**Who and why**
- Clinics, schools and offices want rooms disinfected after hours, with nobody in the fog.
- Regional cleaning-equipment dealers sell and service it with hand tools.

**Product**
A self-driving disinfection robot. It turns liquid disinfectant into fine fog, blows it out of a four-way mast, and has a touch screen for staff.

**Targets**
- 16 L tank; 3 L/h of fog, droplets about 10 micron, released above 1.1 m
- 24 V, 200 W while driving at full fog; 3 hours of that, with a tenth of the charge left
- Cruise at 0.8 m/s
- Turn on the spot in a 500 mm circle; height at most 1.5 m
- Empty mass at most 65 kg
- Full, climb a 1 in 12 ramp and hold there without power; cross 10 mm door sills
- When switched off or run down, one person can push it away. Staff will push on whatever is at hand height: allow 100 N

**Environment and safety**
- Indoors, floors damp from fog
- Water-based chlorine and peroxide disinfectants
- A leak must not reach the electrics
- Stops when it touches a foot; latching stop switch to IEC 60947-5-1

**Must fit our charging dock**
- Two contact bands at the rear, 82 x 12 mm, centred 135 and 160 mm above the floor; 29.4 V, 7 A
- Infrared beacon at 218 mm
- The dock's foot is 75 mm high and reaches under the robot's rear edge

**Volume, cost and shop**
- 300 a year
- Parts and labour under €4,000, so that dealers can list it below €10,000
- We are a small robot builder working in light metal and sheet plastic. We have no steel welding, and the tooling budget covers a few injection moulds up to about 250 mm; anything larger must do with light, cheap tools.

The designer's answer:

**1. What the brief adds up to**

I budget 55 kg empty. The liquid in the tank and the atomizer's basin adds 17.7 kg, so the full robot weighs 72.7 x 9.81 = 713 N. A 1 in 12 ramp takes 713 x 0.083 = 59 N, and rolling takes about 15 N more (estimate). Three hours at 200 W with a tenth left needs 600 / 0.9 = 667 Wh. A 24 V 28 Ah pack holds 672 Wh.

**2. A round body that turns about its mast**

A square base that turns in a 500 mm circle can be at most 354 mm wide, which wastes a third of the circle. I choose a 405 mm round body with two driven wheels on its centreline, 296 mm apart. The furthest points are the safety edges, 220.5 mm from the mast, so the circle is 441 mm.

Geared motors on the axle line would have only (296 - 44) / 2 = 126 mm each between the wheels for motor, gearbox, brake and suspension arm. Hub motors put motor and brake inside the wheel. The ramp needs 74 N x 0.0825 m = 6.1 N m, against 2 x 5 N m rated. Each hub has two 6003 bearings, rated in kilonewtons; half the full robot is 357 N. A spring-applied brake in each hub gives 5 N m without power.

**3. Keeping five contact points on the floor**

With three casters and rigid drive wheels, a hollow in the floor would leave a drive wheel hanging. Each hub therefore sits on a trailing arm with 10 mm of travel up and 13 mm down. A spring of about 80 N, with the weight of wheel and arm, puts 124 N on each tyre.

The arm's pivot is 84 mm ahead of the axle and only 42 mm above the floor, so each newton of braking unloads the tyre by 42 / 84 = 0.5 N. Standing nose down on the ramp needs friction of 59 / (248 - 30) = 0.27.

Soft springs alone would let a tall robot sway. A 3 mm spring steel leaf joins the arms: it follows when both wheels rise and twists when one rises alone.

**4. Staying upright when it stops**

The battery lies on a 12 mm steel bottom plate. One caster stands behind and two sprung ones in front, inside the skirt. An empty robot that stops in reverse lifts its front casters at about 123 N of ground force. Brakes or rated torque give 10 / 0.0825 = 121 N, which leaves almost no margin, so this stop is to be tested. The robot also reverses at 0.3 m/s at most: all its motion can then lift it by only 0.3² / (2 x 9.81) = 0.005 m, a fraction of what tipping it over takes. The motors' 13 N m peak would tip it, so the driver caps each at the rated 5 N m.

**5. Fog from six ultrasonic units in a basin of constant depth**

Driving, brakes and electronics take 58 W, which leaves 142 W for fog. An air-blast nozzle at this rate wants roughly 60 L/min at 3 bar: 100 kPa x 0.001 m³/s x ln 4 = 139 W before any compressor loss. Six ultrasonic units of 20 W give 0.5 L/h each, and the blower takes 8 W.

The units need about 20 mm of liquid over their discs. On the tank's floor that depth would change by some 200 mm. They stand in a separate basin instead, where a float valve keeps 16 to 20 mm. A solenoid valve in series shuts when fogging stops or the level rises too high. An overflow pipe covers the failure of both.

**6. A ring-shaped tank round the mast**

A tank beside the mast would shift the centre of gravity as it empties. A ring keeps 16 L central, and the mast passes through its flue. The HDPE tank is rotationally moulded, because 300 a year won't pay for a blow mould of this size.

Its spigot closes itself when the tank is lifted. The feed cup slides 3.5 mm to any side, since the tank can shift 2.8 mm in its seat.

**7. Wet above, dry below**

All joints that are wet in normal use lie above a steel deck. A foam rim makes the deck a tray, which drains through a downpipe past the electrics to the floor. A shroud covers the computer and a hood covers the atomizer board. In normal use the feed line, tank and basin offer the liquid only PP, HDPE, stainless steel, rubber and silicone.

**8. Skins that need no large injection moulds**

The cost aim and the mould limit decide this. The skirt is four flat-cut ABS panels, rolled hot. The drums above are thermoformed or rolled. Only five small pieces are injection-moulded, the longest 218 mm. The rear edge of the skirt stands 83 mm high, over the dock's foot.

**9. The screen is also the handle**

People will push at the screen, so its back is screwed to an extruded aluminium post and has six ribs over the joint. A release switch lifts both brakes straight from the battery, or from nine lithium cells beside the power board once the battery has cut out, and keeps the drives dead.

**10. Seeing, touching and wiring**

- The lidar looks out through a 216 degree slot. A depth camera finds drops and low obstacles, and three safety edges, 44 to 74 mm above the floor, meet shoes first all round the front half. A strip over the front 80 degrees alone would leave the outer 61 mm of the body open on each side.
- A bought stabiliser gives the fog units a steady 24 V as the battery runs down.
- Leads pass the plates through slit grommets in holes that let their plugs through. The screen's lead runs inside the post. The mast has no wires.
- Short silicone hoses, 6 mm bore, feed the basin and drain it to a quick coupling.

**Making the pieces**

- *Plates, tray, brackets:* laser-cut steel, bent where needed, tapped in jigs; the pivot brackets are bent from flat bar. The frame is bolted, as we don't weld steel.
- *Arms and axle blocks:* sawn bar, reamed and milled; dowels set the wheels' toe.
- *Basin:* thermoformed PP over a plug, which forms the gasket's face. Lid, hatch and holder are laser-cut PP.
- *Filler neck, spigots, valve and mast sockets:* turned from the plastic they are welded to. The feed cup is turned from PP.
- *Horn, air duct, hood, cup keeper:* printed in nylon powder, with no tool to pay off.
- *Mast and outlets:* sawn PVC pipe, cemented to a turned head, the outlets by short sockets.
- *Bought:* hub motors, casters, battery, release cells, driver, computer, sensors, fog units, blower, valves, display.

**Assembly**

1. Bolt brackets and uprights to the bottom plate; add arms, wheels, leaf and casters.
2. Fit battery, tray, driver, boards and release cells, then springs, shelf, downpipe, computer and lidar.
3. Build the deck on the bench with blower, basin, lid and tank seat, and test it for leaks.
4. Plug in its leads and lower it on; four screws hold it.
5. Fit middle shell, skirt, tank, cover, screen and mast.

For descaling, draw the mast, remove the cover's three screws and lift off the tank. Four knurled nuts then free the hatch over a 120 mm opening.

**Check against the brief**

- *16 L:* met, with about half a litre to spare at the brim.
- *3 L/h, 10 micron:* output to be tested; the units' ratings add up to 3 L/h. Droplet size missed: 1.7 MHz usually gives finer droplets, of 3 to 5 micron. Will these do for the buyer? If not, the units must work at a lower frequency, and their output, power and depth of liquid have to be tested too.
- *Fog above 1.1 m:* met; the outlets' tips are above 1.3 m.
- *Nobody in the fog:* not shown. Fog can blind the lidar and the depth camera, so how the robot finds people and stops fogging has to be worked out.
- *24 V, 200 W, 3 hours:* not shown. A new pack gives 672 x 0.9 / 200 = 3.02 h, but the 200 W is an estimate. Nothing is left for ageing. The draw must be measured and a larger pack worked out.
- *0.8 m/s:* met, 1 m/s at most.
- *500 mm circle, 1.5 m height:* met, 441 mm and 1,334 mm.
- *65 kg:* met, 55 kg.
- *Ramp:* torque and brakes met. Grip on damp floors is to be tested.
- *10 mm sills:* missed from rest with the torque capped. The sill's edge meets a drive wheel 39.4 mm ahead of the axle, so nearer to the arm's pivot, and bears 124 x 84 / (84 - 39.4) = 234 N. The wheel needs 234 N x 0.0394 m = 9.2 N m, and has 5. The front casters stick too: they carry over half of 713 - 248 = 465 N when full, and each newton takes 23 / 21.5 = 1.07 N of push, against 121 N in all. The robot must therefore take sills with a run, at 0.3 m/s, which is to be tested.
- *Pushing it away:* met, with about 15 N on the level (estimate). After a low-battery shutdown the pack can still lift the brakes for about an hour in all. Once it has cut out, it would first have to go on a cable charger where the robot stands, so the release switch's own cells take over: 2 x 24 V x 0.3 A for 15 minutes is 3.6 Wh, and they hold 27 V x 1.4 Ah = 38 Wh. They can't be recharged; the dealer renews them from behind the rear panel. A release switch that is left on empties them in 1.4 / 0.6 = 2.3 hours, so it must be switched back after the push.
- *100 N at the screen:* strength to be tested; I estimate 8 to 9 mm of give. Stability missed: with the brakes on and the front casters trailing, 55 x 9.81 x 0.117 / 0.93 = 68 N at the top edge tips the empty robot forward, and about 90 N the full one. Some 35 to 45 N, depending on how the front casters stand, already lifts the rear caster of the empty one. Wheels and casters must stand further out: 100 N takes 100 x 0.93 / (55 x 9.81) = 0.172 m from the centre of gravity to every line it can tip over. It also leans until the drive wheels have dropped 13 mm, which brings the centre of gravity, some 0.25 m up, 0.25 x 13 / 172 = 0.02 m nearer to that line; so it takes at least 0.19 m, plus a margin. The mast can be pushed higher up: each 0.1 m adds 100 x 0.1 / 540 = 0.019 m, and its strength is to be tested too. How that fits the 500 mm circle and the dock's foot, with low ballast if need be, has to be worked out.
- *Stop on touch:* missed at 0.8 m/s: the brakes' 121 N stop the full robot in 72.7 x 0.8² / (2 x 121) = 0.19 m, and the safety edges are 18 mm deep. A lower speed near people, or deeper edges, must be worked out. With that, to be tested over the front half; missed behind the axles, where there is no contact strip, and where the end of a side edge can push a shoe as the robot turns. The rear half needs an edge that meets a shoe yet clears the dock's foot and leaves the contact bands free to touch, which has to be worked out. *Stop switch:* a latching 22 mm unit, whose maker must still declare it to IEC 60947-5-1; missed for its height: at 286 mm one must bend to it. It must move up beside the screen. It is 36 mm deep and the screen's housing takes only 33.5, so a box of its own has to be worked out, with a dry way for its leads through the post.
- *Dock:* met for the contact bands and sensor, at the given heights, for the charge (7 cells x 4.2 V = 29.4 V; 7 A through a 10 A fuse), and for the skirt, 8 mm over the foot. The rear caster reaches 209.5 mm from the mast when it trails, so whether it swings clear of the foot as the robot drives off is to be tested.
- *Leaks kept from electrics, resistance to damp and disinfectant:* to be tested.
- *Dealer service:* met with hand tools.
- *Cost:* not costed; quotes for 300 a year have to be set against the €4,000 before release. Flat-cut skins, the bolted frame and bought hub motors serve it.
- *Mould limit, no steel welding:* met; the tank and the formed shells are larger, but need only light tools.

I have yet to work these changes into the model that follows: the wider stance, a larger pack, the safety edge for the rear half, a stop within the edges' depth, a way to find people in the fog, the stop switch beside the screen and, if the buyer refuses the finer fog, units of a lower frequency. All of them hold up its release, the droplet size until the buyer accepts the finer fog or the units work at a lower frequency.

design.py (build123d, millimetres) builds the pieces and their assembly, and ends with product, the parts list, where each made piece names the folder of its shop programs. Its other words: bodies: what moves as one, the first standing still; joins: how the copies of a body hold; joints: a tree, each at 0 in the pose drawn; holds_by: the pair that keeps a setting, or hand, or load; stops: copies that meet at the end of a range; rolls: how it runs on the floor; springs: their two ends; cables: drawn only; order: each copy with the way it comes from, and how far; show: about six seconds of the product at work; comes_out: pulls right out; along: threaded on before the wire is fixed; carries: the load of its use; yearly: how many are made in a year; spec: the ratings, loads, sizes and flows of such a product; drives: what moves each axis; tools: tool points with their payload. Part 1 of 5:

FILE: design.py
"""Autonomous atomizing disinfection robot: a differential-drive base, an ultrasonic atomizer, a 16 L tank and a four-way fog mast.

+y is forward; screen, stop button and charging strips face the rear. Bearings are measured round the mast, from the rear toward +x.
"""

import functools
import math
from typing import NamedTuple

from build123d import *


# ---------------------------------------------------------------- skin
BASE_R, SKIRT_T, SKIRT_TOP = 202.5, 4, 250
SKIRT_IN = BASE_R - SKIRT_T
SKIRT_REAR_Z, SKIRT_FRONT_Z = 83, 42  # the rear edge stands high, to clear the caster and the dock
SWEEP_BEARING, SWEEP_HALF = 72.5, 60  # middle and half length of the S-curve between the two
SEAMS, SEAM_GAP = (45, 135, 225, 315), 0.5  # the two front seams
SEAM_SCREW_OFF, SEAM_SCREW_Z, SEAM_SINK = 7.5, (155, 223), 9.4
WINDOW, WINDOW_Z, WINDOW_T, WINDOW_SEAT, WINDOW_CORNER = 37, 218, 3, 199, 2
SWITCH_W, SWITCH_H, SWITCH_DEEP, SWITCH_Z = 10, 8, 14, 191.5
STRIP_W, STRIP_H, STRIP_T, STRIP_Z = 82, 12, 1, (135, 160)
STRIP_R, STRIP_BEND, STRIP_END, STRIP_SCREW_Y = 206.5, 1, -179, -184
BOSS_W, BOSS_H, BOSS_R, BOSS_CORNER = 89, 19, 205.5, 2  # the raised frame round each strip
CARRIER_R, CARRIER_T, CARRIER_W, CARRIER_Z, TAB_T = SKIRT_IN - 0.1, 2.5, 104, (118, 178, 239), 3
SENSOR_W, SENSOR_T, SENSOR_Y, SENSOR_PITCH = 30, 12, -188, 42
BUMPER_HALF, BUMPER_Z, BUMPER_H, BUMPER_T, BUMPER_HOLE = 44.5, 44, 30, 18, 10  # at the height of a shoe
SIDE_EDGES, SIDE_EDGE_HALF = (112.5, 247.5), 22  # on the side panels, from the front seams back to the axle line
BUMPER_LEAD_Z = BUMPER_Z + BUMPER_H / 2
SERVICE_BEARING, RELEASE_Z, RELEASE_W, RELEASE_H, RELEASE_DEEP = 235, 215, 19, 13, 18  # the brake release switch in the left panel
JACK_Z, JACK_THREAD, JACK_HOLE, JACK_DEEP, JACK_GRIP = 185, (12, 1, 10), 12.2, 18, SKIRT_T + 0.2  # the charging socket under it
CAMERA, CAMERA_Y, CAMERA_Z, CAMERA_PITCH, CAMERA_CORNER, CAMERA_PLAY = (90, 25, 25), 171, 214, 45, 4, 1
MOUNT_T, MOUNT_W, MOUNT_FOOT, MOUNT_H, MOUNT_BOLT = 2, 72, 22, 38, (28, 158)

DRAFT, MOULD_DRAFT = 1.5, 1  # of the thermoformed shells and of the mouldings
SLOPE = math.tan(math.radians(DRAFT))
RING_Z, RING_H, RING_T, RING_EDGE = 250.3, 79.7, 3, 5
SLOT_H, SLOT_END = 43, 72  # height, and the bearing to each side of the rear between which the lidar looks out, round the front
RING_HOLE_R, RING_NOTCH_W, RING_NOTCH_Y, RING_NOTCH_R = 176, 110, -188, 9
STOP_Z, CUP_W, CUP_H, CUP_FLOOR_Y, CUP_T = 286, 72, 52, -180, 2.5
CUP_FLOOR_W, CUP_FLOOR_H, CUP_FLANGE, CUP_FLANGE_T, CUP_LIP, CUP_PLAY = 50, 36, 5, 1.8, 2.5, 0.4
STOP_HOLE, MUSHROOM_D, MUSHROOM_RING, STOP_TRAVEL = 22.3, 27, (9, 12, 0.6), 4  # the panel hole of IEC 60947-5-1

MIDDLE_Z, MIDDLE_H, MIDDLE_R, MIDDLE_T, MIDDLE_EDGE = 331, 165, 195.8, 3, 5  # it hangs on the tank seat, 1 mm clear of the top ring
LEDGE_Z = MIDDLE_Z + MIDDLE_H
WELL_R, LEDGE_SCREW_R, LEDGE_SCREWS = 133.5, 166, (60, 300)
INTAKE_D, INTAKE_Z = 84, 388
GRILLE_W, GRILLE_H, GRILLE_T, GRILLE_CORNER, GRILLE_SLOT, GRILLE_PITCH, GRILLE_ROWS = 132, 96, 2, 8, (24, 4), (28, 7), 10
GRILLE_R = MIDDLE_R - (INTAKE_Z - MIDDLE_Z) * SLOPE + GRILLE_T / 2 + 0.1
HORN_D, HORN_T, HORN_RING = 88, 2, (62, 82)
HORN_R = GRILLE_R - GRILLE_T / 2 - MIDDLE_T - 0.2
GRILLE_GRIP = GRILLE_R + GRILLE_T / 2 - HORN_R + HORN_T

TANK_TURN = -8  # tank, cover and mast stand turned against the base
UPPER_R, UPPER_T, SLEEVE_H = 173.5, 3, 225
TOP_H, TOP_EDGE, BAND_H, BAND_FLAT, BAND_FOOT, BAND_BLEND = 6, 5, 8, 66, 96, 25
GAUGE_W, GAUGE_H, GAUGE_Z = 14, 170, 112
LUGS, LUG_HALF, LUG_W, LUG_H, LUG_BOLT_TURN, LUG_SCREW_Z = (-65, 0, 65), 5, 8, 12, 3, 7  # from the cover's front; turns are in degrees
LUG_R = UPPER_R - UPPER_T - 0.1
TOP_SEAL_D, TOP_SEAL_T, TOP_SEAL_GRIP = 96, 1.5, 1

MAST_D, MAST_T, MAST_L, MAST_Z = 82, 3, 812, 446
MAST_LEAD_IN = (1, 3)  # for the O-ring
HEAD_D, HEAD_H, HEAD_EDGE, HEAD_BEAD = 87, 60, 2, (1, 3)
HEAD_BORE, HEAD_ROOF, HEAD_SEAT_D, HEAD_SEAT_L = 66, 5, 82.3, 12  # cemented over the pipe's sized outside
HEAD_Z = MAST_Z + MAST_L - HEAD_SEAT_L
OUTLETS, OUTLET_RISE, OUTLET_Z = 4, 15, 22  # the outlets' axes meet the mast's axis this far above the head's rim
OUTLET_D, OUTLET_T, OUTLET_L = 30, 1.5, 150
SOCKET_D, SOCKET_FROM, SOCKET_L, SOCKET_DEPTH = 33, 32, 36, 18
SOCKET_BORE, CEMENT_PLAY = OUTLET_D - 2 * OUTLET_T, 0.1
OUTLET_FROM = SOCKET_FROM + SOCKET_L - SOCKET_DEPTH

POST_W, POST_IN, POST_OUT, POST_TOP, POST_EDGE = 100, 174.5, 187.5, 803.5, 2
POST_WALL, POST_PORT_X, POST_WEB, POST_LEAD_X = 2, 22, 11, 38
LEAD_SLOT, LEAD_HOLE, LEAD_HOLE_R = (18, 9), 16, 179.5  # in the deck and in the screen's back: both pass the display's USB-C plug, as the post's chamber does
POST_MID, POST_PLAY = (POST_IN + POST_OUT) / 2, 0.4
SCREEN_AT, SCREEN_LEAN = (0, -163, 869), 30
SCREEN_W, SCREEN_H, SCREEN_T, SCREEN_CORNER, SCREEN_WALL = 210, 138, 36, 20, 2.5
BEZEL_T, BEZEL_CHAMFER, BACK_EDGE, VIEW_W, VIEW_H = 8, (8, 5), 6, 169, 94
DISPLAY_W, DISPLAY_H, DISPLAY_T, DISPLAY_Z, DISPLAY_GASKET_T = 184, 110, 5, -3.9, 2
SCREEN_SCREW_PITCH, SCREEN_BOSS_Z, SCREW_WELL, WELL_FLOOR, BOSS_WALL, FOOT_T = (193, 84), -12, 6.2, 3, 1.5, 3.5
FOOT_RIB_T, FOOT_RIB_DRAFT, FOOT_RIB_ROOT, FOOT_RIB_X = 1.2, 0.6, 0.6, (5, POST_PORT_X - 6.25, POST_PORT_X + 6.25)
FOOT_RIB_Z, FOOT_RIB_KNEE_Y, FOOT_RIB_WAIST, FOOT_RIB_END_Z = -9.5, -45, (-26, -21), -28  # their crest stays clear of the display

# ---------------------------------------------------------------- frame
FRAME_R, PLATE_Z, PLATE_T = 198, 100, 12
PLATE_TOP = PLATE_Z + PLATE_T
SHELF_Z, SHELF_T, DECK_Z, DECK_T, DECK_R = 240, 6, 330, 6, 191.5
SHELF_TOP, DECK_TOP = SHELF_Z + SHELF_T, DECK_Z + DECK_T
SEAT_T, SEAT_R, SEAT_SINK, ACCESS_HOLE = 6, 174, 11.4, 16
SEAT_Z = LEDGE_Z - MIDDLE_T - SEAT_T
UPRIGHT, UPRIGHT_FACE, UPRIGHT_BOLT_R, UPRIGHT_BOLT_OFF = 25, 198.1, 180.5, 6.5
UPRIGHT_L = SHELF_Z - PLATE_TOP
DECK_POST_D, DECK_POSTS = 20, [(-138, 68), (138, 68), (-90, -130), (90, -130)]  # outside the basin, and behind the 220 degrees that the lidar scans
SEAT_POST_D, SEAT_POST_R, BASIN_POST_D, BASIN_POST_R = 16, 158, 10, 127
RING_SCREW_R, RING_SCREWS = 184, (30, 65, 150, 210, 270, 330)
CHAMFER = 0.5
CLEAR = {3: 3.4, 4: 4.5, 5: 5.5, 6: 6.6, 8: 9}  # ISO 273, medium
PITCH = {3: 0.5, 4: 0.7, 5: 0.8, 6: 1, 8: 1.25, 10: 1.5, 12: 1.75}
TAP_DRILL = {3: 2.5, 4: 3.3, 5: 4.2, 6: 5, 8: 6.8, 12: 10.2}
BLIND = {4: (10, 12.5), 5: (14, 17), 6: (15, 18.5), 8: (16, 20)}  # depth of thread and of the drilled hole
POINT = math.tan(math.radians(31))  # a twist drill's point, for each mm of radius
PILOT = 2.3  # for the 2.9 tapping screws

# ---------------------------------------------------------------- running gear
WHEEL_D, WHEEL_W, HUB_D, TRACK = 165, 44, 124, 296
AXLE_Z = WHEEL_D / 2
AXLE_D, AXLE_FLAT, AXLE_OUT, AXLE_BORE = 16, 6.5, 68.5, 9
BEARING, BEARING_Z = (17, 35, 10), (-19, 8)  # 6003
STATOR_R, STATOR_W, STATOR_SLOTS, MAGNET_R, MAGNETS = 52.5, 22, 27, 53, 30
TOOTH_W, SLOT_ROOT_R, SLOT_TIP_R, ROTOR_R, BACK_IRON_T = 5.5, 42, 51, 56, 3.5
YOKE_R, BRAKE_D, BRAKE_BORE, BRAKE_W = 38.5, 76, 49, 14.7
WELL_X, WELL_HALF, ARM_WINDOW_X, ARM_WINDOW_HALF = 122, 93, 77, 45  # the wheel's cut-out in the bottom plate
ARM_X, ARM_W, ARM_T, ARM_NOSE, ARM_TAIL = 100, 32, 46, 12, 72
AXLE_SHOULDER, AXLE_GROOVE = TRACK / 2 - ARM_X - ARM_W / 2, (12, 1.35)  # the shoulder lies against the arm and sets the track; groove for DIN 6799 12
AXLE_PLAY = 0.5  # between the clip and the arm and block, which keep the width of their bars
AXLE_CLIP = AXLE_SHOULDER + ARM_W + AXLE_PLAY
ARM_Z = AXLE_Z - AXLE_FLAT - ARM_T
PIVOT_Y, PIVOT_Z = 84, ARM_Z + ARM_NOSE  # each newton of drive adds 0.5 N to the tyre's load, and each of braking takes as much off
LEAF_W, LEAF_T, LEAF_Y, LEAF_PITCH = 30, 3, 48, 16  # 190 N m a radian between the arms, so 2400 against the robot's roll
ARM_STEP, ARM_STEP_Y = ARM_NOSE + LEAF_T / 2, 68  # the leaf lies level with the pivots
PIN_D, PIN_PLAY, PIN_HEAD, CLIP_GROOVE = 10, 0.1, (14, 3), (8, 1.05)  # groove for DIN 6799 8
BUSH_D, BUSH_TIGHT, BUSH_L, BUSH_FLANGE = 14, 0.05, 12, (18, 1.6)  # the flanges leave 0.8 of end play between the bracket's bent ears
BRACKET_GAP, BRACKET_T, BRACKET_W, BRACKET_EAR, BRACKET_PITCH = 36, 5, 32, 12, (16, 16)
PIN_GRIP = BRACKET_GAP + 2 * BRACKET_T + 0.8
PIN_L = PIN_GRIP + 4
BLOCK_L, BLOCK_H, BLOCK_Z, CLAMP_PITCH = 64, 47.5, AXLE_Z - AXLE_FLAT + 1, (16, 48)
BLOCK_DOWEL, BLOCK_DOWEL_Y, BLOCK_DOWEL_DEEP, BRACKET_DOWEL, BRACKET_DOWEL_Y = (5, 16), 14, 10, (4, 14), 11  # they set the wheel's toe
DOWEL_SLOT = 1  # the bracket's second dowel stands in a slot, so much longer than wide
CAP_T, CAP_NOSE, CAP_Z = 12, 72, BLOCK_Z + BLOCK_H
BUFFER_D, BUMP_H, BUMP_Y, DROOP_H, DROOP_Y = 20, 5, -56, 8, 56
BUMP, DROOP = 7.2, 8.6  # degrees of swing: 10 mm up and 13 mm down at the wheel
SPRING_D, SPRING_WIRE, SPRING_COILS, SPRING_FREE = 30, 3, 9, 115  # 82 N; with wheel and arm, 124 N on each tyre, which leaves over half of the empty weight on the casters
SPRING_SEAT_D, SPRING_SEAT_T, SPRING_SPIGOT, SEAT_BORE, SEAT_FLOOR = 34, 3, (23.4, 9), 10, 5
SPRING_Z = CAP_Z + CAP_T + SPRING_SEAT_T
SPRING_L = SHELF_Z - SPRING_SEAT_T - SPRING_Z
CASTER_W, CASTER_TREAD = 24, 6.5
CASTER_PLATE, CASTER_PITCH, FORK_GAP, FORK_T, RACE_R, SLEEVE_W = (70, 58, 2.5), (54, 42), 28, 2.5, 21, 21


class Caster(NamedTuple):
    d: float
    trail: float
    high: float
    places: list
    swivel: float = 0


REAR_CASTER = Caster(75, 30, PLATE_Z, [(0, -142)], 62)
FRONT_CASTER = Caster(63, 15, PLATE_Z, [(-49, 141), (49, 141)])  # spring-loaded; it swivels all round inside the skirt
STEM_D, STEM_L, STEM_FLATS = 12, PLATE_T, 22
LINK_PIVOT, LINK_SWING, LINK_STOP_R, LINK_PIN, LINK_STOP_D = (31, -60.5), 20, 22, 8, 5  # 16 mm up at the wheel
LINK_SPRING_D, LINK_SPRING_WIRE, LINK_SPRING_L, LINK_SPRING_AT = 16, 2, 41, (29, -10, -56)  # one on each side, 60 free and 6.3 N/mm: the wheel yields from 216 N on, by 10 N/mm

# ---------------------------------------------------------------- electrics
BATTERY, BATTERY_Y, PAD_T, PAD_SQUEEZED = (150, 190, 76), 70, 3, 2
BATTERY_Z = PLATE_TOP + PAD_SQUEEZED
TRAY_T, TRAY_W, TRAY_GAP, TRAY_FOOT, TRAY_FOOT_W, TRAY_BOLT_X = 3, BATTERY[0], BATTERY[1] + 1, 20, 100, 28
STANDOFF_D, TRAY_SLOT, BATTERY_LEAD_H = 4.2, 24, 45
TRAY_H = BATTERY[2] + 2 * PAD_SQUEEZED
TRAY_TOP = PLATE_TOP + TRAY_H + TRAY_T
TRAY_BOLT_Y = TRAY_GAP / 2 + TRAY_T + TRAY_FOOT - 8
BATTERY_DOWEL, DOWEL_TIGHT = (6, 24), 0.02
DRIVER, DRIVER_Y, DRIVER_PITCH = (146, 84, 31), 26, (134, 56)
COMPUTER, COMPUTER_Y, COMPUTER_PITCH = (120, 90, 36), 3, (130, 64)
DRIVER_SOCKET_Z, COMPUTER_SOCKET_Z, ANTENNA_X = 15, 22, -12
SHROUD, SHROUD_Y, SHROUD_NOSE_X, SHROUD_REAR, SHROUD_H, SHROUD_T, SHROUD_EAR_T = (152, 138), 21, (-22, 62), -128, 44, 2, 3  # over the computer and the shelf's three bores
SHROUD_CORNER, SHROUD_EDGE, SHROUD_EARS, SHROUD_SEAL_T = 6, 3, [(-82, 60), (82, 60), (-28, -110), (68, -110)], 4
SHROUD_DRAFT = 3  # in the leads' slots the mould's halves shut on each other along its walls
SHROUD_LEADS = {"driver stop": (-2, 36, 3), "stop": (7, 36, 4), "signal": (30, 36, 3), "stabiliser": (38, 30, 5), "display": (50, COMPUTER_SOCKET_Z, 5)}  # x, height and diameter in its rear wall
LIDAR_LEAD_D, SPEAKER_LEAD_D, LOW_LEAD_H = 4, 3, 12
LIDAR_D, LIDAR_H, LIDAR_Y, LIDAR_PITCH = 77, 39, 130, 42
STABILISER, STABILISER_AT, STABILISER_PITCH, STABILISER_PLUG = (56, 74, 32), (126, -58), (66, 56), (21, -17, 6)
SPEAKER, SPEAKER_AT, SPEAKER_PITCH = (31, 56, 17), (-108, -35), 64
CELLS, CELLS_AT, CELLS_PITCH = (37, 54, 72), (88, -126), 66  # the release switch's own, beside the power board
BOARD_T, BOARD_CORNER, SPACER_H, STANDOFF_L, BOARD_HOLE = 1.6, 3, 8, 10, 3.2
POWER_BOARD, POWER_WING, POWER_PITCH, POWER_AT = (124, 80), 24, (114, 70), (0, -120, PLATE_TOP + SPACER_H)  # the wing on its left takes the brakes' and the socket's plugs
CONTROL_BOARD, CONTROL_PITCH, CONTROL_AT = (104, 40), (96, 26), (0, 96, TRAY_TOP - TRAY_T + STANDOFF_L)
FOG_BOARD, FOG_PITCH, FOG_AT = (42, 112), (33, 103), (156, 0, DECK_TOP + SPACER_H)
POWER_PLUGS = {"battery": (-42, 33), "drives": (30, 33), "charge": (-54, -14), "switch": (-30, -34), "stop": (14, -34), "computer": (28, -34), "control": (-10, -34), "atomizer": (54, 6), "cells": (54, -12),
               "socket": (-79, 32), "release": (-81, -2), "driver": (-81, -16), "left brake": (-79, -34), "right brake": (-69, -34)}
CONTROL_PLUGS = {"supply": (-33, 14), "can": (-15, 14), "bumper": (0, 14), "computer": (15, 14), "atomizer": (33, 14), "right edge": (24, -10), "left edge": (-24, -10)}
FOG_PLUGS = {**{f"fog {k + 1}": (-15, 9.5 * k - 21) for k in range(6)}, "blower": (0, 50), "float 1": (-15, -31), "float 2": (-15, 36), "valve": (-15, -41), "supply": (14, -40), "signal": (1, -50)}
HOOD_X, HOOD_Y, HOOD_R, HOOD_H, HOOD_T, HOOD_EAR_T, HOOD_SCREWS = 132.5, (-90, 59), 188.5, 47, 2, 6.5, [(171, 65), (156, -96)]
RIM_R, RIM_W, RIM_T, RIM_SQUEEZED, RIM_BAY, RIM_BAND = 172, 5, 5, 3.5, (56, 184), 3.5  # the foam dam on the deck, with a bay round the blower and a band under the hood
ENTRY, ENTRY_AT, ENTRY_T, ENTRY_LAP, ENTRY_BLOWER_Y = (9, 96), (FOG_AT[0] + FOG_PLUGS["fog 1"][0], 2), 4, 4, 45  # the slot in the hood's roof, which passes the plugs
MOTOR_GROMMETS, MOTOR_HOLE, MOTOR_LEAD_D, BRAKE_LEAD_D = [(-34, -68), (34, -68)], 28, 6, 2.5  # the plugs pass the bare hole, and the slit grommet follows
GROMMET_HOLE, CAMERA_LEAD_AT, DRIVER_SOCKET_X, DRIVER_STOP_X, DRIVER_BRAKE_X = 16, (42, 74), 15, -8, -19
EDGE_GROMMET_AT, EDGE_GROMMET_HOLE = (0, 184), 12
HARNESS_AT, HARNESS_HOLE, SIGNAL_AT, RISER_AT, RISER_HOLE = (30, -108), 28, (18, 68), (149.5, -73), 20

# ---------------------------------------------------------------- atomizer and tank
BASIN_Z, BASIN_H, BASIN_R, BASIN_T, BASIN_DRAFT, BASIN_CORNER = 348.5, 92.7, 110, 3, 3, 10
BASIN_LEDGE_R, BASIN_RIM, BASIN_FLARE = 137, 7, 0.1
GASKET_T, GASKET_SQUEEZED, GASKET_IN = 4, 2.8, 119  # closed-cell EPDM
BACKING_R, BACKING_T, LID_SPACER_D, LID_SPACER_HOLE = (120, 136), 3, 8, 8.5
SEAL_T, SEAL_SQUEEZED = 2, 1.6  # the flat seals of the feed valve and the float switches
LID_R, LID_T, LID_Z = 134, 6, BASIN_Z + BASIN_H + GASKET_SQUEEZED
LID_TOP, FITTING_Z, BACKING_Z = LID_Z + LID_T, LID_Z - SEAL_SQUEEZED, BASIN_Z + BASIN_H - BASIN_T - BACKING_T
HATCH_R, HATCH_T, HATCH_OPENING_R, HATCH_STUD_R, HATCH_GASKET_T, HATCH_NUT, HATCH_NUT_HOLE = 74, 6, 60, 67, 4.5, (7, 3.2), 9  # a hand passes the opening
HATCH_Z = LID_TOP + HATCH_NUT[1]
HATCH_TOP = HATCH_Z + HATCH_T
FOG_D, FOG_H, FOG_R, FOG_TURN, FOG_LEAD_R, FOG_LEAD_D = 45, 40, 52, 40, 68, 3
BUNG_D, BUNG_R, BUNG_BEARINGS = 14, 100, range(60, 121, 12)
HOLDER_R, HOLDER_T = 82, 8
VALVE_AT, VALVE_HOLE, VALVE_STEM, VALVE_LIFT, VALVE_NOZZLE, VALVE_CAGE = (-86, 32), 28, 7.6, 4, 21, 57
VALVE_THREAD, VALVE_PITCH, VALVE_TAPPED, VALVE_DRILLED = 20, 1.5, 8.3, 10.6
VALVE_SOCKET_D, VALVE_SOCKET_H, VALVE_WAY, LINE_THREAD, LINE_TAPPED, LINE_H = 33, 20, (8, 15), (10, 1, 7), 9, 10.5  # the feed line runs level, so high over the lid
LINE_D, SOLENOID_L, SOLENOID_SEAT, SOLENOID_LIFT, SOLENOID_GUIDE, STRAINER_L = 20, 44, (3.2, 6), 3.5, 24, 26
FLOAT_SWITCH_R, FLOAT_SWITCH_BEARINGS, FLOAT_SWITCH_HOLE, LOW_SWITCH_L, HIGH_SWITCH_L = 90, (46, 132), 10.5, 66, 46
FEED_R, FEED_D, FEED_H, FEED_BORE, FEED_FLOOR, FEED_PIN, FEED_PORT = 105, 35, 23.5, 24.2, 5, (3, 8.5), 8
FEED_FLANGE, FEED_FLANGE_T, FEED_RING_Z, FEED_CONE, FEED_FLOAT = 48, 2.5, 17.5, (4, 3.6), 3.5  # the tank shifts 2.8 at most in its seat
KEEPER_D, KEEPER_H, KEEPER_PLAY, KEEPER_GAP, KEEPER_EAR_R, KEEPER_EAR_T, KEEPER_TURN = 59, 5, 0.3, 18, 34, 3.5, 55
DRAIN_R, DRAIN_BEARING, DRAIN_HOLE, DRAIN_BORE, DRAIN_BARB, DRAIN_L, DRAIN_FLANGE, DRAIN_STUB = 92, 235, 10, 5, 9, 26, 20, 2
ELBOW_DROP, ELBOW_L = 6.3, 21
TAP_Z, TAP_R, TAP_HOLE, TAP_THREAD, TAP_L, TAP_NOTCH = 353, 190, 16.5, (16, 22), 40, (26, 36)  # the drain coupling, in a notch of the middle shell
TAP_BRACKET_T, TAP_BRACKET_W, TAP_BRACKET_FOOT, TAP_BRACKET_H, TAP_BOLT = 2, 38, 17, 33, (13, 178.5)
OVERFLOW_AT, OVERFLOW_D, OVERFLOW_T, OVERFLOW_L = (-69, -64), 16, 2, 72  # its mouth stands 18 above the working level and 20 under the lid
HOSE_D, HOSE_BORE, HOSE_BARB, HOSE_BEND, TAIL_BORE, TAIL_L, TIE_W, BARB_L, WAIST_L = 9, 6, 6.8, 30, 4.2, 17, 3.6, 4, 8
DUCKBILL_D, DUCKBILL_BORE, DUCKBILL_SLEEVE, DUCKBILL_L = 11, 8, 19, 16
DOWNPIPE_D, DOWNPIPE_T, DOWNPIPE_TIP, DOWNPIPE_Z, PIPE_PLAY, DECK_DRAIN, DECK_DRAIN_SEAL = 25, 2, 23, 85, 0.5, 20, 32
DOWNPIPE_L = DECK_Z - GASKET_SQUEEZED - DOWNPIPE_Z
WELD_FLANGE, WELD_FLANGE_T, WELD_STUB, WELD_PLAY = 34, 3, 3, 0.2  # of the spin-welded spigots
SPIGOT_HOLE, SPIGOT_D, SPIGOT_BORE, SPIGOT_L, SPIGOT_MOUTH, SPIGOT_LIP = 25, 24, 20, 18, 14, 2
CARTRIDGE_D, POPPET_D, POPPET_NOSE, POPPET_SEAT, POPPET_LIFT = 20.1, 12, (4, 5), (11, 3), 3.5
MAST_SOCKET_D, MAST_SOCKET_H, MAST_SOCKET_HOLE, MAST_SOCKET_BORE, MAST_RING_Z = 98, 15, 90, 82.4, 6
RING_GROOVE_W, RING_GROOVE_DEPTH = 2.8, 1.6  # for a 2 mm cord, from the face that it seals against
BLOWER_R, BLOWER_T, BLOWER_Y, BLOWER_EAR, BLOWER_MOUTH = 45, 33, 144, 38, (-8, 48, 46)  # frame 9733
STAND_T, STAND_W, STAND_FOOT, STAND_H, STAND_BOLT = 4, 96, 28, 99, (30, 123)
AIR_X, AIR_Y, AIR_W, AIR_L, DUCT_T, DUCT_H, DUCT_EAR, DUCT_EAR_T = 20, 90, 50, 22, 2, 25, 37, 3.5  # the lid's air window and the duct over it
FOAM_T, FOAM_SQUEEZED = 3, 2.1  # between the blower's mouth and the duct
BAFFLE, BAFFLE_Y = (70, 30, 3), 74
TANK_Z, TANK_H, TANK_R, TANK_T, TANK_STEP_R, TANK_PARTING = 478, 240, 167.5, 4, 131.5, 128
TANK_FLUE_R, TANK_DRAFT, TANK_CORNER, TANK_HEEL, TANK_FOOT_R = 43, 2, 8, 12, 158
KEY_W, KEY_R, KEY_PLAY, KEY_TURN = 30, 121, 1.5, 155  # the seat's tongue, which clocks the tank close to its spigot
FURROW, FURROWS = (70, 20, 5), (0, 55, 110, 250, 305)
FILLER_R, FILLER_BEARING, FILLER_HOLE, NECK_FLANGE, NECK_SHOULDER, NECK_D, NECK_H, NECK_HOLE = 104, 169, 70, 94, 10.5, MAST_D, 17, 86
NECK_THREAD, NECK_PITCH = 64, 3
CAP_D, CAP_H, CAP_EDGE, CAP_PLUG, CAP_RELIEF, CAP_VENT, CAP_TRAP, CAP_SEAL = 80, 12, 2, 16, (60, 5), 2, (20, 16), (58, 78)


def polar(radius, bearing):
    return radius * math.sin(math.radians(bearing)), -radius * math.cos(math.radians(bearing))


def across(radius, bearing, off):
    """The point that lies off to the side of a radial line."""
    x, y = polar(radius, bearing)
    return x + off * math.cos(math.radians(bearing)), y + off * math.sin(math.radians(bearing))


def corners(pitch, at=(0, 0)):
    return [(at[0] + i * pitch[0] / 2, at[1] + j * pitch[1] / 2) for i in (-1, 1) for j in (-1, 1)]


def subtended(half_width, radius):
    return math.degrees(math.asin(half_width / radius))


SIDES = (-1, 1)
UPRIGHT_BOLTS = [across(UPRIGHT_BOLT_R, seam, side * UPRIGHT_BOLT_OFF) for seam in SEAMS for side in SIDES]
REAR_BOLTS = corners(CASTER_PITCH, REAR_CASTER.places[0])
PIVOTS = [(side * ARM_X, PIVOT_Y) for side in SIDES]
BRACKET_BOLTS = [p for at in PIVOTS for p in corners(BRACKET_PITCH, at)]
CLAMP_BOLTS = corners(CLAMP_PITCH)
LEAF_BOLTS = [(side * ARM_X, LEAF_Y + k * LEAF_PITCH / 2) for side in SIDES for k in SIDES]
TRAY_BOLTS = corners((2 * TRAY_BOLT_X, 2 * TRAY_BOLT_Y), (0, BATTERY_Y))
BATTERY_DOWELS = [(side * ((BATTERY[0] + BATTERY_DOWEL[0]) / 2 + 0.5), y) for side in SIDES for y in (60, 140)]
BRACKET_DOWELS = [(x, y + side * BRACKET_DOWEL_Y) for x, y in PIVOTS for side in SIDES]
BLOCK_DOWELS = [(0, side * BLOCK_DOWEL_Y) for side in SIDES]
LINK_SPRINGS = [(side * LINK_SPRING_AT[0], *LINK_SPRING_AT[1:]) for side in SIDES]
SPRINGS = [(side * ARM_X, 0) for side in SIDES]
LIDAR_SCREWS = corners((LIDAR_PITCH, LIDAR_PITCH), (0, LIDAR_Y))
COMPUTER_SCREWS = corners(COMPUTER_PITCH, (0, COMPUTER_Y))
STABILISER_SCREWS = corners(STABILISER_PITCH, STABILISER_AT)
MOUNT_BOLTS = [(side * MOUNT_BOLT[0], MOUNT_BOLT[1]) for side in SIDES]
CAMERA_SCREWS = [(side * CAMERA_PITCH / 2, 0) for side in SIDES]
SPEAKER_SCREWS = [(SPEAKER_AT[0], SPEAKER_AT[1] + k * SPEAKER_PITCH / 2) for k in SIDES]
CELLS_SCREWS = [(CELLS_AT[0], CELLS_AT[1] + k * CELLS_PITCH / 2) for k in SIDES]
DRIVER_SCREWS = corners(DRIVER_PITCH, (0, DRIVER_Y))
POWER_SCREWS, CONTROL_SCREWS, FOG_SCREWS = corners(POWER_PITCH, POWER_AT), corners(CONTROL_PITCH, CONTROL_AT), corners(FOG_PITCH, FOG_AT)
SEAT_POSTS = [polar(SEAT_POST_R, seam) for seam in SEAMS]
BASIN_POSTS = [polar(BASIN_POST_R, 30 + 60 * k) for k in range(6)]
RING_BOLTS = [polar(RING_SCREW_R, bearing) for bearing in RING_SCREWS]
LUG_BEARINGS = [TANK_TURN + 180 + turn for turn in LUGS]
LEDGE_BOLTS = [polar(LEDGE_SCREW_R, bearing) for bearing in LEDGE_SCREWS]
LUG_BOLTS = [polar(LEDGE_SCREW_R, bearing + side * LUG_BOLT_TURN) for bearing in LUG_BEARINGS for side in SIDES]
POST_PORTS = [polar(POST_MID, side * subtended(POST_PORT_X, POST_MID)) for side in SIDES]
POST_LEAD_BEARING = subtended(POST_LEAD_X, POST_MID)
POST_LEAD, SCREEN_LEAD = polar(POST_MID, POST_LEAD_BEARING), polar(LEAD_HOLE_R, POST_LEAD_BEARING)
STAND_BOLTS = [(side * STAND_BOLT[0], STAND_BOLT[1]) for side in SIDES]
BLOWER_EARS = [(-BLOWER_EAR, BLOWER_EAR), (BLOWER_EAR, -BLOWER_EAR)]  # x and height, from the blower's axis
FOG_BEARINGS = [FOG_TURN + 60 * k for k in range(6)]
BUNGS = [polar(BUNG_R, bearing) for bearing in BUNG_BEARINGS]
HATCH_STUDS = [polar(HATCH_STUD_R, 45 + 90 * k) for k in range(4)]
FEED_AT, DRAIN_AT = polar(FEED_R, TANK_TURN), polar(DRAIN_R, DRAIN_BEARING)
KEEPER_EARS = [polar(side * KEEPER_EAR_R, KEEPER_TURN) for side in SIDES]  # from the feed cup's axis
KEEPER_SCREWS = [(FEED_AT[0] + x, FEED_AT[1] + y) for x, y in KEEPER_EARS]
TAP_BOLTS = [across(TAP_BOLT[1], DRAIN_BEARING, side * TAP_BOLT[0]) for side in SIDES]
FILLER_AT = polar(FILLER_R, FILLER_BEARING)  # on the tank, which stands turned
FLOAT_SWITCHES = [polar(FLOAT_SWITCH_R, bearing) for bearing in FLOAT_SWITCH_BEARINGS]
GRILLE_SCREWS = corners((GRILLE_W - 2 * GRILLE_CORNER, GRILLE_H - 2 * GRILLE_CORNER))
DUCT_SCREWS = [(AIR_X + side * DUCT_EAR, AIR_Y) for side in SIDES]
ENTRY_LEADS = [(0, y - ENTRY_AT[1]) for y in (ENTRY_BLOWER_Y, *[y for name, (_, y) in FOG_PLUGS.items() if name.startswith(("fog", "float", "valve"))])]
BASIN_POST_L = BACKING_Z - DECK_TOP
SCREEN = Pos(SCREEN_AT) * Rot(90 - SCREEN_LEAN, 0, 0)

PLATE_HOLES = {CLEAR[6]: UPRIGHT_BOLTS, MOTOR_HOLE: MOTOR_GROMMETS, EDGE_GROMMET_HOLE: [EDGE_GROMMET_AT], DOWNPIPE_TIP + PIPE_PLAY: [OVERFLOW_AT]}
PLATE_REAMED = {BATTERY_DOWEL[0] - DOWEL_TIGHT: BATTERY_DOWELS, BRACKET_DOWEL[0] - DOWEL_TIGHT: BRACKET_DOWELS}
PLATE_TAPS = {6: REAR_BOLTS + BRACKET_BOLTS + TRAY_BOLTS + [(side * ARM_X, y) for side in SIDES for y in (BUMP_Y, DROOP_Y)], 3: POWER_SCREWS + CELLS_SCREWS, STEM_D: FRONT_CASTER.places}
SHELF_HOLES = {CLEAR[6]: UPRIGHT_BOLTS, CLEAR[8]: DECK_POSTS, HARNESS_HOLE: [HARNESS_AT], GROMMET_HOLE: [SIGNAL_AT, CAMERA_LEAD_AT], DOWNPIPE_D + PIPE_PLAY: [OVERFLOW_AT]}
SHELF_TAPS = {5: SPRINGS, 4: COMPUTER_SCREWS + STABILISER_SCREWS + MOUNT_BOLTS + SHROUD_EARS, 3: LIDAR_SCREWS + SPEAKER_SCREWS}
DECK_HOLES = {CLEAR[8]: DECK_POSTS, CLEAR[5]: SEAT_POSTS + POST_PORTS, CLEAR[4]: BASIN_POSTS, RISER_HOLE: [RISER_AT]}
DECK_TAPS = {5: STAND_BOLTS, 4: RING_BOLTS + HOOD_SCREWS + TAP_BOLTS, 3: FOG_SCREWS}


# ---------------------------------------------------------------- sketches and features that pieces share
def outline(*points):
    """A closed profile. A third number rounds that corner."""
    with BuildSketch() as sketch:
        Polygon(*[p[:2] for p in points], align=None)
        for p in points:
            if len(p) == 3:
                fillet(sketch.vertices().sort_by_distance((p[0], p[1], 0))[0], p[2])
    return sketch.sketch


def half_section(*points):
    """A profile of (radius, z), to be turned about z."""
    return Plane.XZ * outline(*points)


def radial(bearing):
    """The upright plane at this bearing, with the radius as its x."""
    x, y = polar(1, bearing)
    return Plane(origin=(0, 0, 0), x_dir=(x, y, 0), z_dir=(y, -x, 0))


def wall_section(r0, r1, z0, z1, bearing):
    """An upright rectangle in the radial plane at this bearing."""
    return radial(bearing) * outline((r0, z0), (r1, z0), (r1, z1), (r0, z1))


def curved_plate(r0, r1, z0, z1, bearing, half, corner):
    """A rounded rectangle that is rolled about z, and reaches so many degrees to each side of this bearing."""
    with BuildPart() as plate:
        revolve(wall_section(r0, r1, z0, z1, bearing - half), Axis.Z, 2 * half)
        fillet(plate.edges().filter_by(lambda edge: edge.length < r1 - r0 + 0.1), corner)
    return plate.part


def facing(bearing, radius, z, off=0):
    """The plane that looks outward at this bearing, with its y up."""
    x, y = polar(1, bearing)
    return Plane(origin=(*across(radius, bearing, off), z), x_dir=(-y, x, 0), z_dir=(x, y, 0))


def discs(holes):
    """Circles, given as {diameter: places}."""
    with BuildSketch() as sketch:
        for d, places in holes.items():
            with Locations(*places):
                Circle(d / 2)
    return sketch.sketch


@functools.cache
def blind_thread(size):
    """A tapped hole that goes down from z = 0."""
    (thread, drilled), r = BLIND[size], TAP_DRILL[size] / 2
    with BuildPart() as hole:
        revolve(half_section((0, 0), (0, -drilled - r * POINT), (r, -drilled), (r, -thread), (size / 2, -thread), (size / 2, 0)), Axis.Z)
    return hole.part


def blind_hole(d, depth):
    """A drilled or reamed hole that goes down from z = 0."""
    with BuildPart() as hole:
        revolve(half_section((0, 0), (0, -depth - d / 2 * POINT), (d / 2, -depth), (d / 2, 0)), Axis.Z)
    return hole.part


UP, DOWN = (Align.CENTER, Align.CENTER, Align.MIN), (Align.CENTER, Align.CENTER, Align.MAX)


# ---------------------------------------------------------------- frame
def make_bottom_plate():
    with BuildPart() as plate:
        with BuildSketch() as face:
            Circle(FRAME_R)
            for side in SIDES:
                with Locations((side * (WELL_X + 50), 0)):
                    RectangleRounded(100, 2 * WELL_HALF, 10, mode=Mode.SUBTRACT)
                with Locations((side * (ARM_WINDOW_X + 50), 0)):
                    RectangleRounded(100, 2 * ARM_WINDOW_HALF, 4, mode=Mode.SUBTRACT)
            fillet([v for v in face.vertices() if abs(v.X) > WELL_X + 20], 4)
        extrude(amount=PLATE_T)
        for holes in (PLATE_HOLES, PLATE_TAPS, PLATE_REAMED):
            extrude(discs(holes), PLATE_T, mode=Mode.SUBTRACT)
    return plate.part


def make_upright():
    """Stands at a seam, and takes the screws of the two skirt panels that meet there."""
    with BuildPart() as bar:
        Box(UPRIGHT, UPRIGHT, UPRIGHT_L, align=UP)
        y = UPRIGHT_FACE - UPRIGHT / 2 - UPRIGHT_BOLT_R
        for side in SIDES:
            with Locations(Pos(side * UPRIGHT_BOLT_OFF, y, UPRIGHT_L), Pos(side * UPRIGHT_BOLT_OFF, y, 0) * Rot(180, 0, 0)):
                add(blind_thread(6), mode=Mode.SUBTRACT)
            with Locations(*[facing(0, UPRIGHT / 2, z - PLATE_TOP, side * SEAM_SCREW_OFF) for z in SEAM_SCREW_Z]):
                add(blind_thread(4), mode=Mode.SUBTRACT)
    return bar.part


def round_plate(radius, thickness, *hole_lists):
    with BuildPart() as plate:
        Cylinder(radius, thickness, align=UP)
        for holes in hole_lists:
            extrude(discs(holes), thickness, mode=Mode.SUBTRACT)
    return plate.part


def make_shelf():
    """Shuts the lower bay, carries lidar and computer, and is the springs' upper abutment."""
    return round_plate(FRAME_R, SHELF_T, SHELF_HOLES, SHELF_TAPS)


def make_deck():
    """Carries all that stands above it, and lifts off the chassis with it: four screws, and the plugs of its leads. Nothing wet lies under it but the downpipe, into which it drains."""
    with BuildPart() as deck:
        add(round_plate(DECK_R, DECK_T, DECK_HOLES, DECK_TAPS, {DECK_DRAIN: [OVERFLOW_AT]}))
        with BuildSketch(Pos(*POST_LEAD)):
            SlotOverall(*LEAD_SLOT, rotation=POST_LEAD_BEARING)
        extrude(amount=DECK_T, mode=Mode.SUBTRACT)
    return deck.part


def make_tank_seat():
    """Its well is the tank's side stop. A tank that is turned wrongly stands on the tongue, with its spigot clear of the feed cup."""
    with BuildPart() as seat:
        add(round_plate(SEAT_R, SEAT_T, {2 * WELL_R: [(0, 0)], ACCESS_HOLE: DECK_POSTS}, {4: LEDGE_BOLTS + LUG_BOLTS}))
        with BuildSketch(Rot(0, 0, TANK_TURN + KEY_TURN) * Pos(0, KEY_R)):
            RectangleRounded(KEY_W, KEY_W, 5, align=(Align.CENTER, Align.MIN))
        extrude(amount=SEAT_T)
        with Locations(*[(x, y, SEAT_T) for x, y in SEAT_POSTS]):
            CounterSinkHole(CLEAR[5] / 2, SEAT_SINK / 2, counter_sink_angle=90)
    return seat.part


def pillar(d, length, thread):
    with BuildPart() as post:
        Cylinder(d / 2, length, align=UP)
        chamfer(post.edges().filter_by(GeomType.CIRCLE), CHAMFER)
        with Locations(Pos(0, 0, length), Rot(180, 0, 0)):
            add(blind_thread(thread), mode=Mode.SUBTRACT)
    return post.part


def make_deck_post():
    return pillar(DECK_POST_D, DECK_Z - SHELF_TOP, 8)


def make_seat_post():
    return pillar(SEAT_POST_D, SEAT_Z - DECK_TOP, 5)


def make_basin_post():
    return pillar(BASIN_POST_D, BASIN_POST_L, 4)


def make_tray():
    """Straps the battery down, and carries the motor driver and the control board. Its slots are open to the foot, so it drops over the battery's lead and the safety edge's grommet."""
    t, inner, outer, toe = TRAY_T, TRAY_GAP / 2, TRAY_GAP / 2 + TRAY_T, TRAY_GAP / 2 + TRAY_T + TRAY_FOOT
    top = [(toe, t), (outer, t, t), (outer, TRAY_H + t, 2 * t)]
    under = [(inner, TRAY_H, t), (inner, 0, 2 * t), (toe, 0)]
    flip = lambda points: [(-p[0], *p[1:]) for p in reversed(points)]
    with BuildPart() as tray:
        extrude(Plane.YZ * outline(*top, *flip(top), *flip(under), *under), TRAY_W / 2, both=True)
        holes = {CLEAR[6]: TRAY_BOLTS, 3: DRIVER_SCREWS, STANDOFF_D: CONTROL_SCREWS}
        extrude(Pos(0, -BATTERY_Y) * discs(holes), TRAY_H + t, mode=Mode.SUBTRACT)
        with BuildSketch(Plane.XZ):
            SlotCenterToCenter(2 * BATTERY_LEAD_H, TRAY_SLOT, rotation=90)
            with GridLocations(TRAY_FOOT_W + TRAY_W, 0, 2, 1):
                Rectangle(TRAY_W, 4 * t)
        extrude(amount=toe, both=True, mode=Mode.SUBTRACT)
    return tray.part


def make_battery_pad():
    with BuildPart() as pad:
        with BuildSketch():
            RectangleRounded(BATTERY[0] - 30, BATTERY[1] - 20, 8)
        extrude(amount=PAD_T)
    return pad.part


# ---------------------------------------------------------------- suspension
def make_pivot_bracket():
    """One dowel places it, in a reamed hole; the other turns it square, in a slot that points at the first."""
    t, inner, high, seat = BRACKET_T, BRACKET_GAP / 2, PLATE_Z - PIVOT_Z + BRACKET_EAR, BRACKET_DOWEL[0] + DOWEL_TIGHT
    with BuildPart() as bracket:
        extrude(half_section((inner + t, 0, 2 * t), (inner + t, high), (inner, high), (inner, t, t), (-inner, t, t), (-inner, high), (-inner - t, high), (-inner - t, 0, 2 * t)), BRACKET_W / 2, both=True)
        with Locations(Plane(origin=(0, 0, PLATE_Z - PIVOT_Z), z_dir=(1, 0, 0))):
            Hole(PIN_D / 2)
        with BuildSketch():
            add(discs({CLEAR[6]: corners(BRACKET_PITCH), seat: [(0, BRACKET_DOWEL_Y)]}))
            with Locations((0, -BRACKET_DOWEL_Y)):
                SlotCenterToCenter(DOWEL_SLOT, seat, rotation=90)
        extrude(amount=t, mode=Mode.SUBTRACT)
    return bracket.part


def make_swing_arm():
    """The axle's flat is clamped on it, and its tail meets the bump stop. Its origin lies under the axle, level with the foot of its nose."""
    nose = PIVOT_Y + ARM_NOSE
    with BuildPart() as arm:
        extrude(Plane.YZ * outline((-ARM_TAIL, ARM_STEP), (ARM_STEP_Y, ARM_STEP), (ARM_STEP_Y, 0), (nose, 0), (nose, ARM_T), (-ARM_TAIL, ARM_T)), ARM_W / 2, both=True)
        with Locations(*[Plane(origin=(side * ARM_W / 2, PIVOT_Y, ARM_NOSE), z_dir=(side, 0, 0)) for side in SIDES]):
            CounterSinkHole(BUSH_D / 2, BUSH_D / 2 + CHAMFER, ARM_W, 90)
        with Locations(*[(x, y, ARM_T) for x, y in CLAMP_BOLTS]):
            add(blind_thread(8), mode=Mode.SUBTRACT)
        with Locations(*[(x, y, ARM_T) for x, y in BLOCK_DOWELS]):
            add(blind_hole(BLOCK_DOWEL[0] - DOWEL_TIGHT, BLOCK_DOWEL_DEEP), mode=Mode.SUBTRACT)
        with Locations(*[Pos(0, y, ARM_STEP) * Rot(180, 0, 0) for _, y in LEAF_BOLTS[:2]]):
            add(blind_thread(6), mode=Mode.SUBTRACT)
    return arm.part

def make_anti_roll_leaf():
    """Bolted under both swing arms. It goes along when both wheels rise, and twists when one rises alone, so the drive wheels hold the robot upright over their whole track."""
    with BuildPart() as leaf:
        with BuildSketch():
            RectangleRounded(2 * ARM_X + ARM_W, LEAF_W, 4)
            add(Pos(0, -LEAF_Y) * discs({CLEAR[6]: LEAF_BOLTS}), mode=Mode.SUBTRACT)
        extrude(amount=LEAF_T)
    return leaf.part


def make_pivot_bush():
    r, (flange, t) = (BUSH_D + BUSH_TIGHT) / 2, BUSH_FLANGE
    with BuildPart() as bush:
        revolve(half_section((PIN_D / 2, -t), (flange / 2, -t), (flange / 2, 0), (r, 0), (r, BUSH_L - CHAMFER), (r - CHAMFER, BUSH_L), (PIN_D / 2, BUSH_L)), Axis.Z)
    return bush.part


def make_pivot_pin():
    r, (head, t), (root, wide) = (PIN_D - PIN_PLAY) / 2, PIN_HEAD, CLIP_GROOVE
    with BuildPart() as pin:
        revolve(half_section((0, -t), (head / 2, -t), (head / 2, 0), (r, 0), (r, PIN_GRIP), (root / 2, PIN_GRIP), (root / 2, PIN_GRIP + wide), (r, PIN_GRIP + wide), (r, PIN_L - CHAMFER), (r - CHAMFER, PIN_L), (0, PIN_L)), Axis.Z)
    return pin.part


def make_axle_block():
    """The axle's flat stands 1 mm proud of the open bore, so that the swing arm grips it."""
    with BuildPart() as block:
        Box(ARM_W, BLOCK_L, BLOCK_H, align=UP)
        with Locations(*[Plane(origin=(side * ARM_W / 2, 0, AXLE_Z - BLOCK_Z), z_dir=(side, 0, 0)) for side in SIDES]):
            CounterSinkHole(AXLE_D / 2, AXLE_D / 2 + CHAMFER, ARM_W, 90)
        extrude(discs({CLEAR[8]: CLAMP_BOLTS}), BLOCK_H, mode=Mode.SUBTRACT)
        with Locations(*[Pos(x, y) * Rot(180, 0, 0) for x, y in BLOCK_DOWELS]):
            add(blind_hole(BLOCK_DOWEL[0] + DOWEL_TIGHT, BLOCK_DOWEL_DEEP), mode=Mode.SUBTRACT)
    return block.part


def make_axle_cap():
    """Carries the spring, and its nose meets the droop stop."""
    with BuildPart() as cap:
        with Locations((0, -BLOCK_L / 2, 0)):
            Box(ARM_W, BLOCK_L / 2 + CAP_NOSE, CAP_T, align=(Align.CENTER, Align.MIN, Align.MIN))
        extrude(discs({CLEAR[8]: CLAMP_BOLTS, 5: [(0, 0)]}), CAP_T, mode=Mode.SUBTRACT)
    return cap.part


def make_spring_seat():
    d, h = SPRING_SPIGOT[0], SPRING_SEAT_T + SPRING_SPIGOT[1]
    with BuildPart() as seat:
        revolve(half_section((CLEAR[5] / 2, 0), (SPRING_SEAT_D / 2, 0), (SPRING_SEAT_D / 2, SPRING_SEAT_T), (d / 2, SPRING_SEAT_T), (d / 2, h - 1), (d / 2 - 1, h),
                             (SEAT_BORE / 2, h), (SEAT_BORE / 2, SEAT_FLOOR), (CLEAR[5] / 2, SEAT_FLOOR)), Axis.Z)
    return seat.part


def tube(d, wall, length):
    with BuildPart() as pipe:
        with BuildSketch():
            Circle(d / 2)
            Circle(d / 2 - wall, mode=Mode.SUBTRACT)
        extrude(amount=length)
    return pipe.part


def make_spring():
    return tube(SPRING_D, SPRING_WIRE, SPRING_L)


def make_buffer(height):
    with BuildPart() as buffer:
        revolve(half_section((0, -PLATE_T), (3, -PLATE_T), (3, 0), (BUFFER_D / 2, 0), (BUFFER_D / 2, height, 2), (0, height)), Axis.Z)
    return buffer.part


# ---------------------------------------------------------------- hub motor: z runs outward from the middle of the tyre
def make_hub_stator():
    """The hollow axle with its flat, shoulder and clip groove, the spider and the laminations."""
    r, bore, (root, wide), groove = AXLE_D / 2 - 0.02, AXLE_BORE / 2, AXLE_GROOVE, -AXLE_CLIP
    with BuildPart() as stator:
        revolve(half_section((bore, -AXLE_OUT), (r - CHAMFER, -AXLE_OUT), (r, CHAMFER - AXLE_OUT), (r, -AXLE_SHOULDER), (8.5, -AXLE_SHOULDER), (8.5, -9), (11, -9), (11, -2), (YOKE_R, -2), (YOKE_R, -STATOR_W / 2),
                             (STATOR_R, -STATOR_W / 2), (STATOR_R, STATOR_W / 2), (YOKE_R, STATOR_W / 2), (YOKE_R, 2), (11, 2), (11, 8), (8.5, 8), (8.5, 18), (0, 18), (0, -4), (bore, -4)), Axis.Z)
        revolve(wall_section(root / 2, AXLE_D, groove - wide, groove, 0), Axis.Z, mode=Mode.SUBTRACT)
        with BuildSketch():
            Circle(SLOT_TIP_R)
            Circle(SLOT_ROOT_R, mode=Mode.SUBTRACT)
            with PolarLocations((YOKE_R + STATOR_R) / 2, STATOR_SLOTS, 180 / STATOR_SLOTS):
                Rectangle(STATOR_R - YOKE_R, TOOTH_W, mode=Mode.SUBTRACT)
        extrude(amount=STATOR_W / 2, both=True, mode=Mode.SUBTRACT)
        with PolarLocations(49, STATOR_SLOTS):
            Box(12, 2.5, STATOR_W, mode=Mode.SUBTRACT)
        with Locations((0, -AXLE_FLAT - 2, -AXLE_OUT)):
            Box(AXLE_D, 4, AXLE_OUT - AXLE_SHOULDER, align=UP, mode=Mode.SUBTRACT)
    return stator.part


def make_hub_shell():
    r, w = HUB_D / 2, WHEEL_W / 2
    with BuildPart() as shell:
        revolve(half_section((ROTOR_R, 5 - w), (r, 5 - w), (r, w - 1, 1), (r - 5, w - 1), (r - 9, w - 4), (26, w - 4), (20, w), (0, w), (0, 19), (14.5, 19), (14.5, 18), (17.5, 18), (17.5, 8), (22, 8), (24, 14.5), (ROTOR_R, 14.5)), Axis.Z)
        add(make_hub_back_iron(), mode=Mode.SUBTRACT)
    return shell.part


def make_hub_back_iron():
    """The steel ring that is cast into the rotor. The magnets are bonded in it, and it carries their flux from pole to pole."""
    with BuildPart() as ring:
        with Locations((0, 0, -STATOR_W / 2)):
            add(tube(2 * (ROTOR_R + BACK_IRON_T), BACK_IRON_T, STATOR_W))
    return ring.part


def make_hub_magnets():
    with BuildPart() as ring:
        with Locations((0, 0, -STATOR_W / 2)):
            add(tube(2 * ROTOR_R, ROTOR_R - MAGNET_R, STATOR_W))
        with PolarLocations(MAGNET_R, MAGNETS):
            Box(4, 1, STATOR_W, mode=Mode.SUBTRACT)
    return ring.part


def make_hub_cover():
    """The inboard end shield, with the seats of a bearing and of the lip seal."""
    r, w = HUB_D / 2, WHEEL_W / 2
    with BuildPart() as cover:
        revolve(half_section((14, -24), (19, -24), (22, 1.5 - w), (r, 1.5 - w), (r, 5 - w), (24, 5 - w), (22, -9), (17.5, -9), (17.5, -19), (14, -19)), Axis.Z)
    return cover.part


def make_hub_seal():
    with BuildPart() as seal:
        revolve(half_section((9, -24), (14.2, -24), (14.2, -20), (12.5, -20), (12.5, -22.5), (10.3, -22.5), (9.8, -20.2), (8.6, -20.2), (8, -21)), Axis.Z)
    return seal.part


def make_hub_encoder():
    """The ring that carries the Hall sensors and the encoder's pick-up."""
    return tube(64, 9, 3)


def make_hub_brake():
    """Sits on the stator's spider. Its springs press its lining on the end shield, unless its coil has current."""
    return tube(BRAKE_D, (BRAKE_D - BRAKE_BORE) / 2, BRAKE_W)


def make_bearing_inner():
    return tube(22.8, (22.8 - BEARING[0]) / 2, BEARING[2])


def make_bearing_outer():
    return tube(BEARING[1], (BEARING[1] - 23) / 2, BEARING[2])


def make_tyre():
    r, w = WHEEL_D / 2, WHEEL_W / 2
    with BuildPart() as tyre:
        revolve(half_section((HUB_D / 2, 1.5 - w), (HUB_D / 2 + 3, -w), (r, -w, 10), (r, w, 10), (HUB_D / 2 + 3, w), (HUB_D / 2, w - 1.5)), Axis.Z)
        for z in (-7, 7):
            revolve(wall_section(r - 2, r + 1, z - 1, z + 1, 0), Axis.Z, mode=Mode.SUBTRACT)
    return tyre.part


# ---------------------------------------------------------------- caster: it hangs from z = 0 and trails toward -y
def make_caster_plate():
    w, l, t = CASTER_PLATE
    with BuildPart() as plate:
        with BuildSketch():
            RectangleRounded(w, l, 6)
            add(discs({CLEAR[6]: corners(CASTER_PITCH)}), mode=Mode.SUBTRACT)
        extrude(amount=-t)
        revolve(half_section((0, -t), (0, -19), (13, -19), (13, -15.1), (6, -15.1), (6, -7.9), (RACE_R, -7.9), (RACE_R, -t)), Axis.Z)
    return plate.part


def make_caster_fork(caster):
    drop = caster.high - caster.d / 2
    with BuildPart() as fork:
        with BuildSketch(Plane.YZ):
            add(outline((14, -12), (-20, -12), (-caster.trail - 16, -drop - 14, 13), (-caster.trail + 14, -drop - 14, 16), (14, 14.5 - drop, 25)))
        extrude(amount=FORK_GAP / 2 + FORK_T, both=True)
        with Locations((0, 0, -15)):
            Box(FORK_GAP, 120, 80, align=DOWN, mode=Mode.SUBTRACT)
        revolve(half_section((0, -15), (RACE_R + 3, -15), (RACE_R + 3, -8, 2), (0, -8)), Axis.Z)
        Hole(6.1)
        with Locations(Plane(origin=(0, -caster.trail, -drop), z_dir=(1, 0, 0))):
            Hole(4)
    return fork.part


def make_caster_stem():
    with BuildPart() as stem:
        revolve(half_section((0, STEM_L), (STEM_D / 2, STEM_L), (STEM_D / 2, -4.5), (RACE_R, -4.5), (RACE_R, -7.9), (6, -7.9), (6, -15.1), (12, -15.1), (12, -19), (0, -19)), Axis.Z)
        with BuildSketch():
            RegularPolygon(STEM_FLATS / 2, 6, major_radius=False)
        extrude(amount=-4.5)
    return stem.part
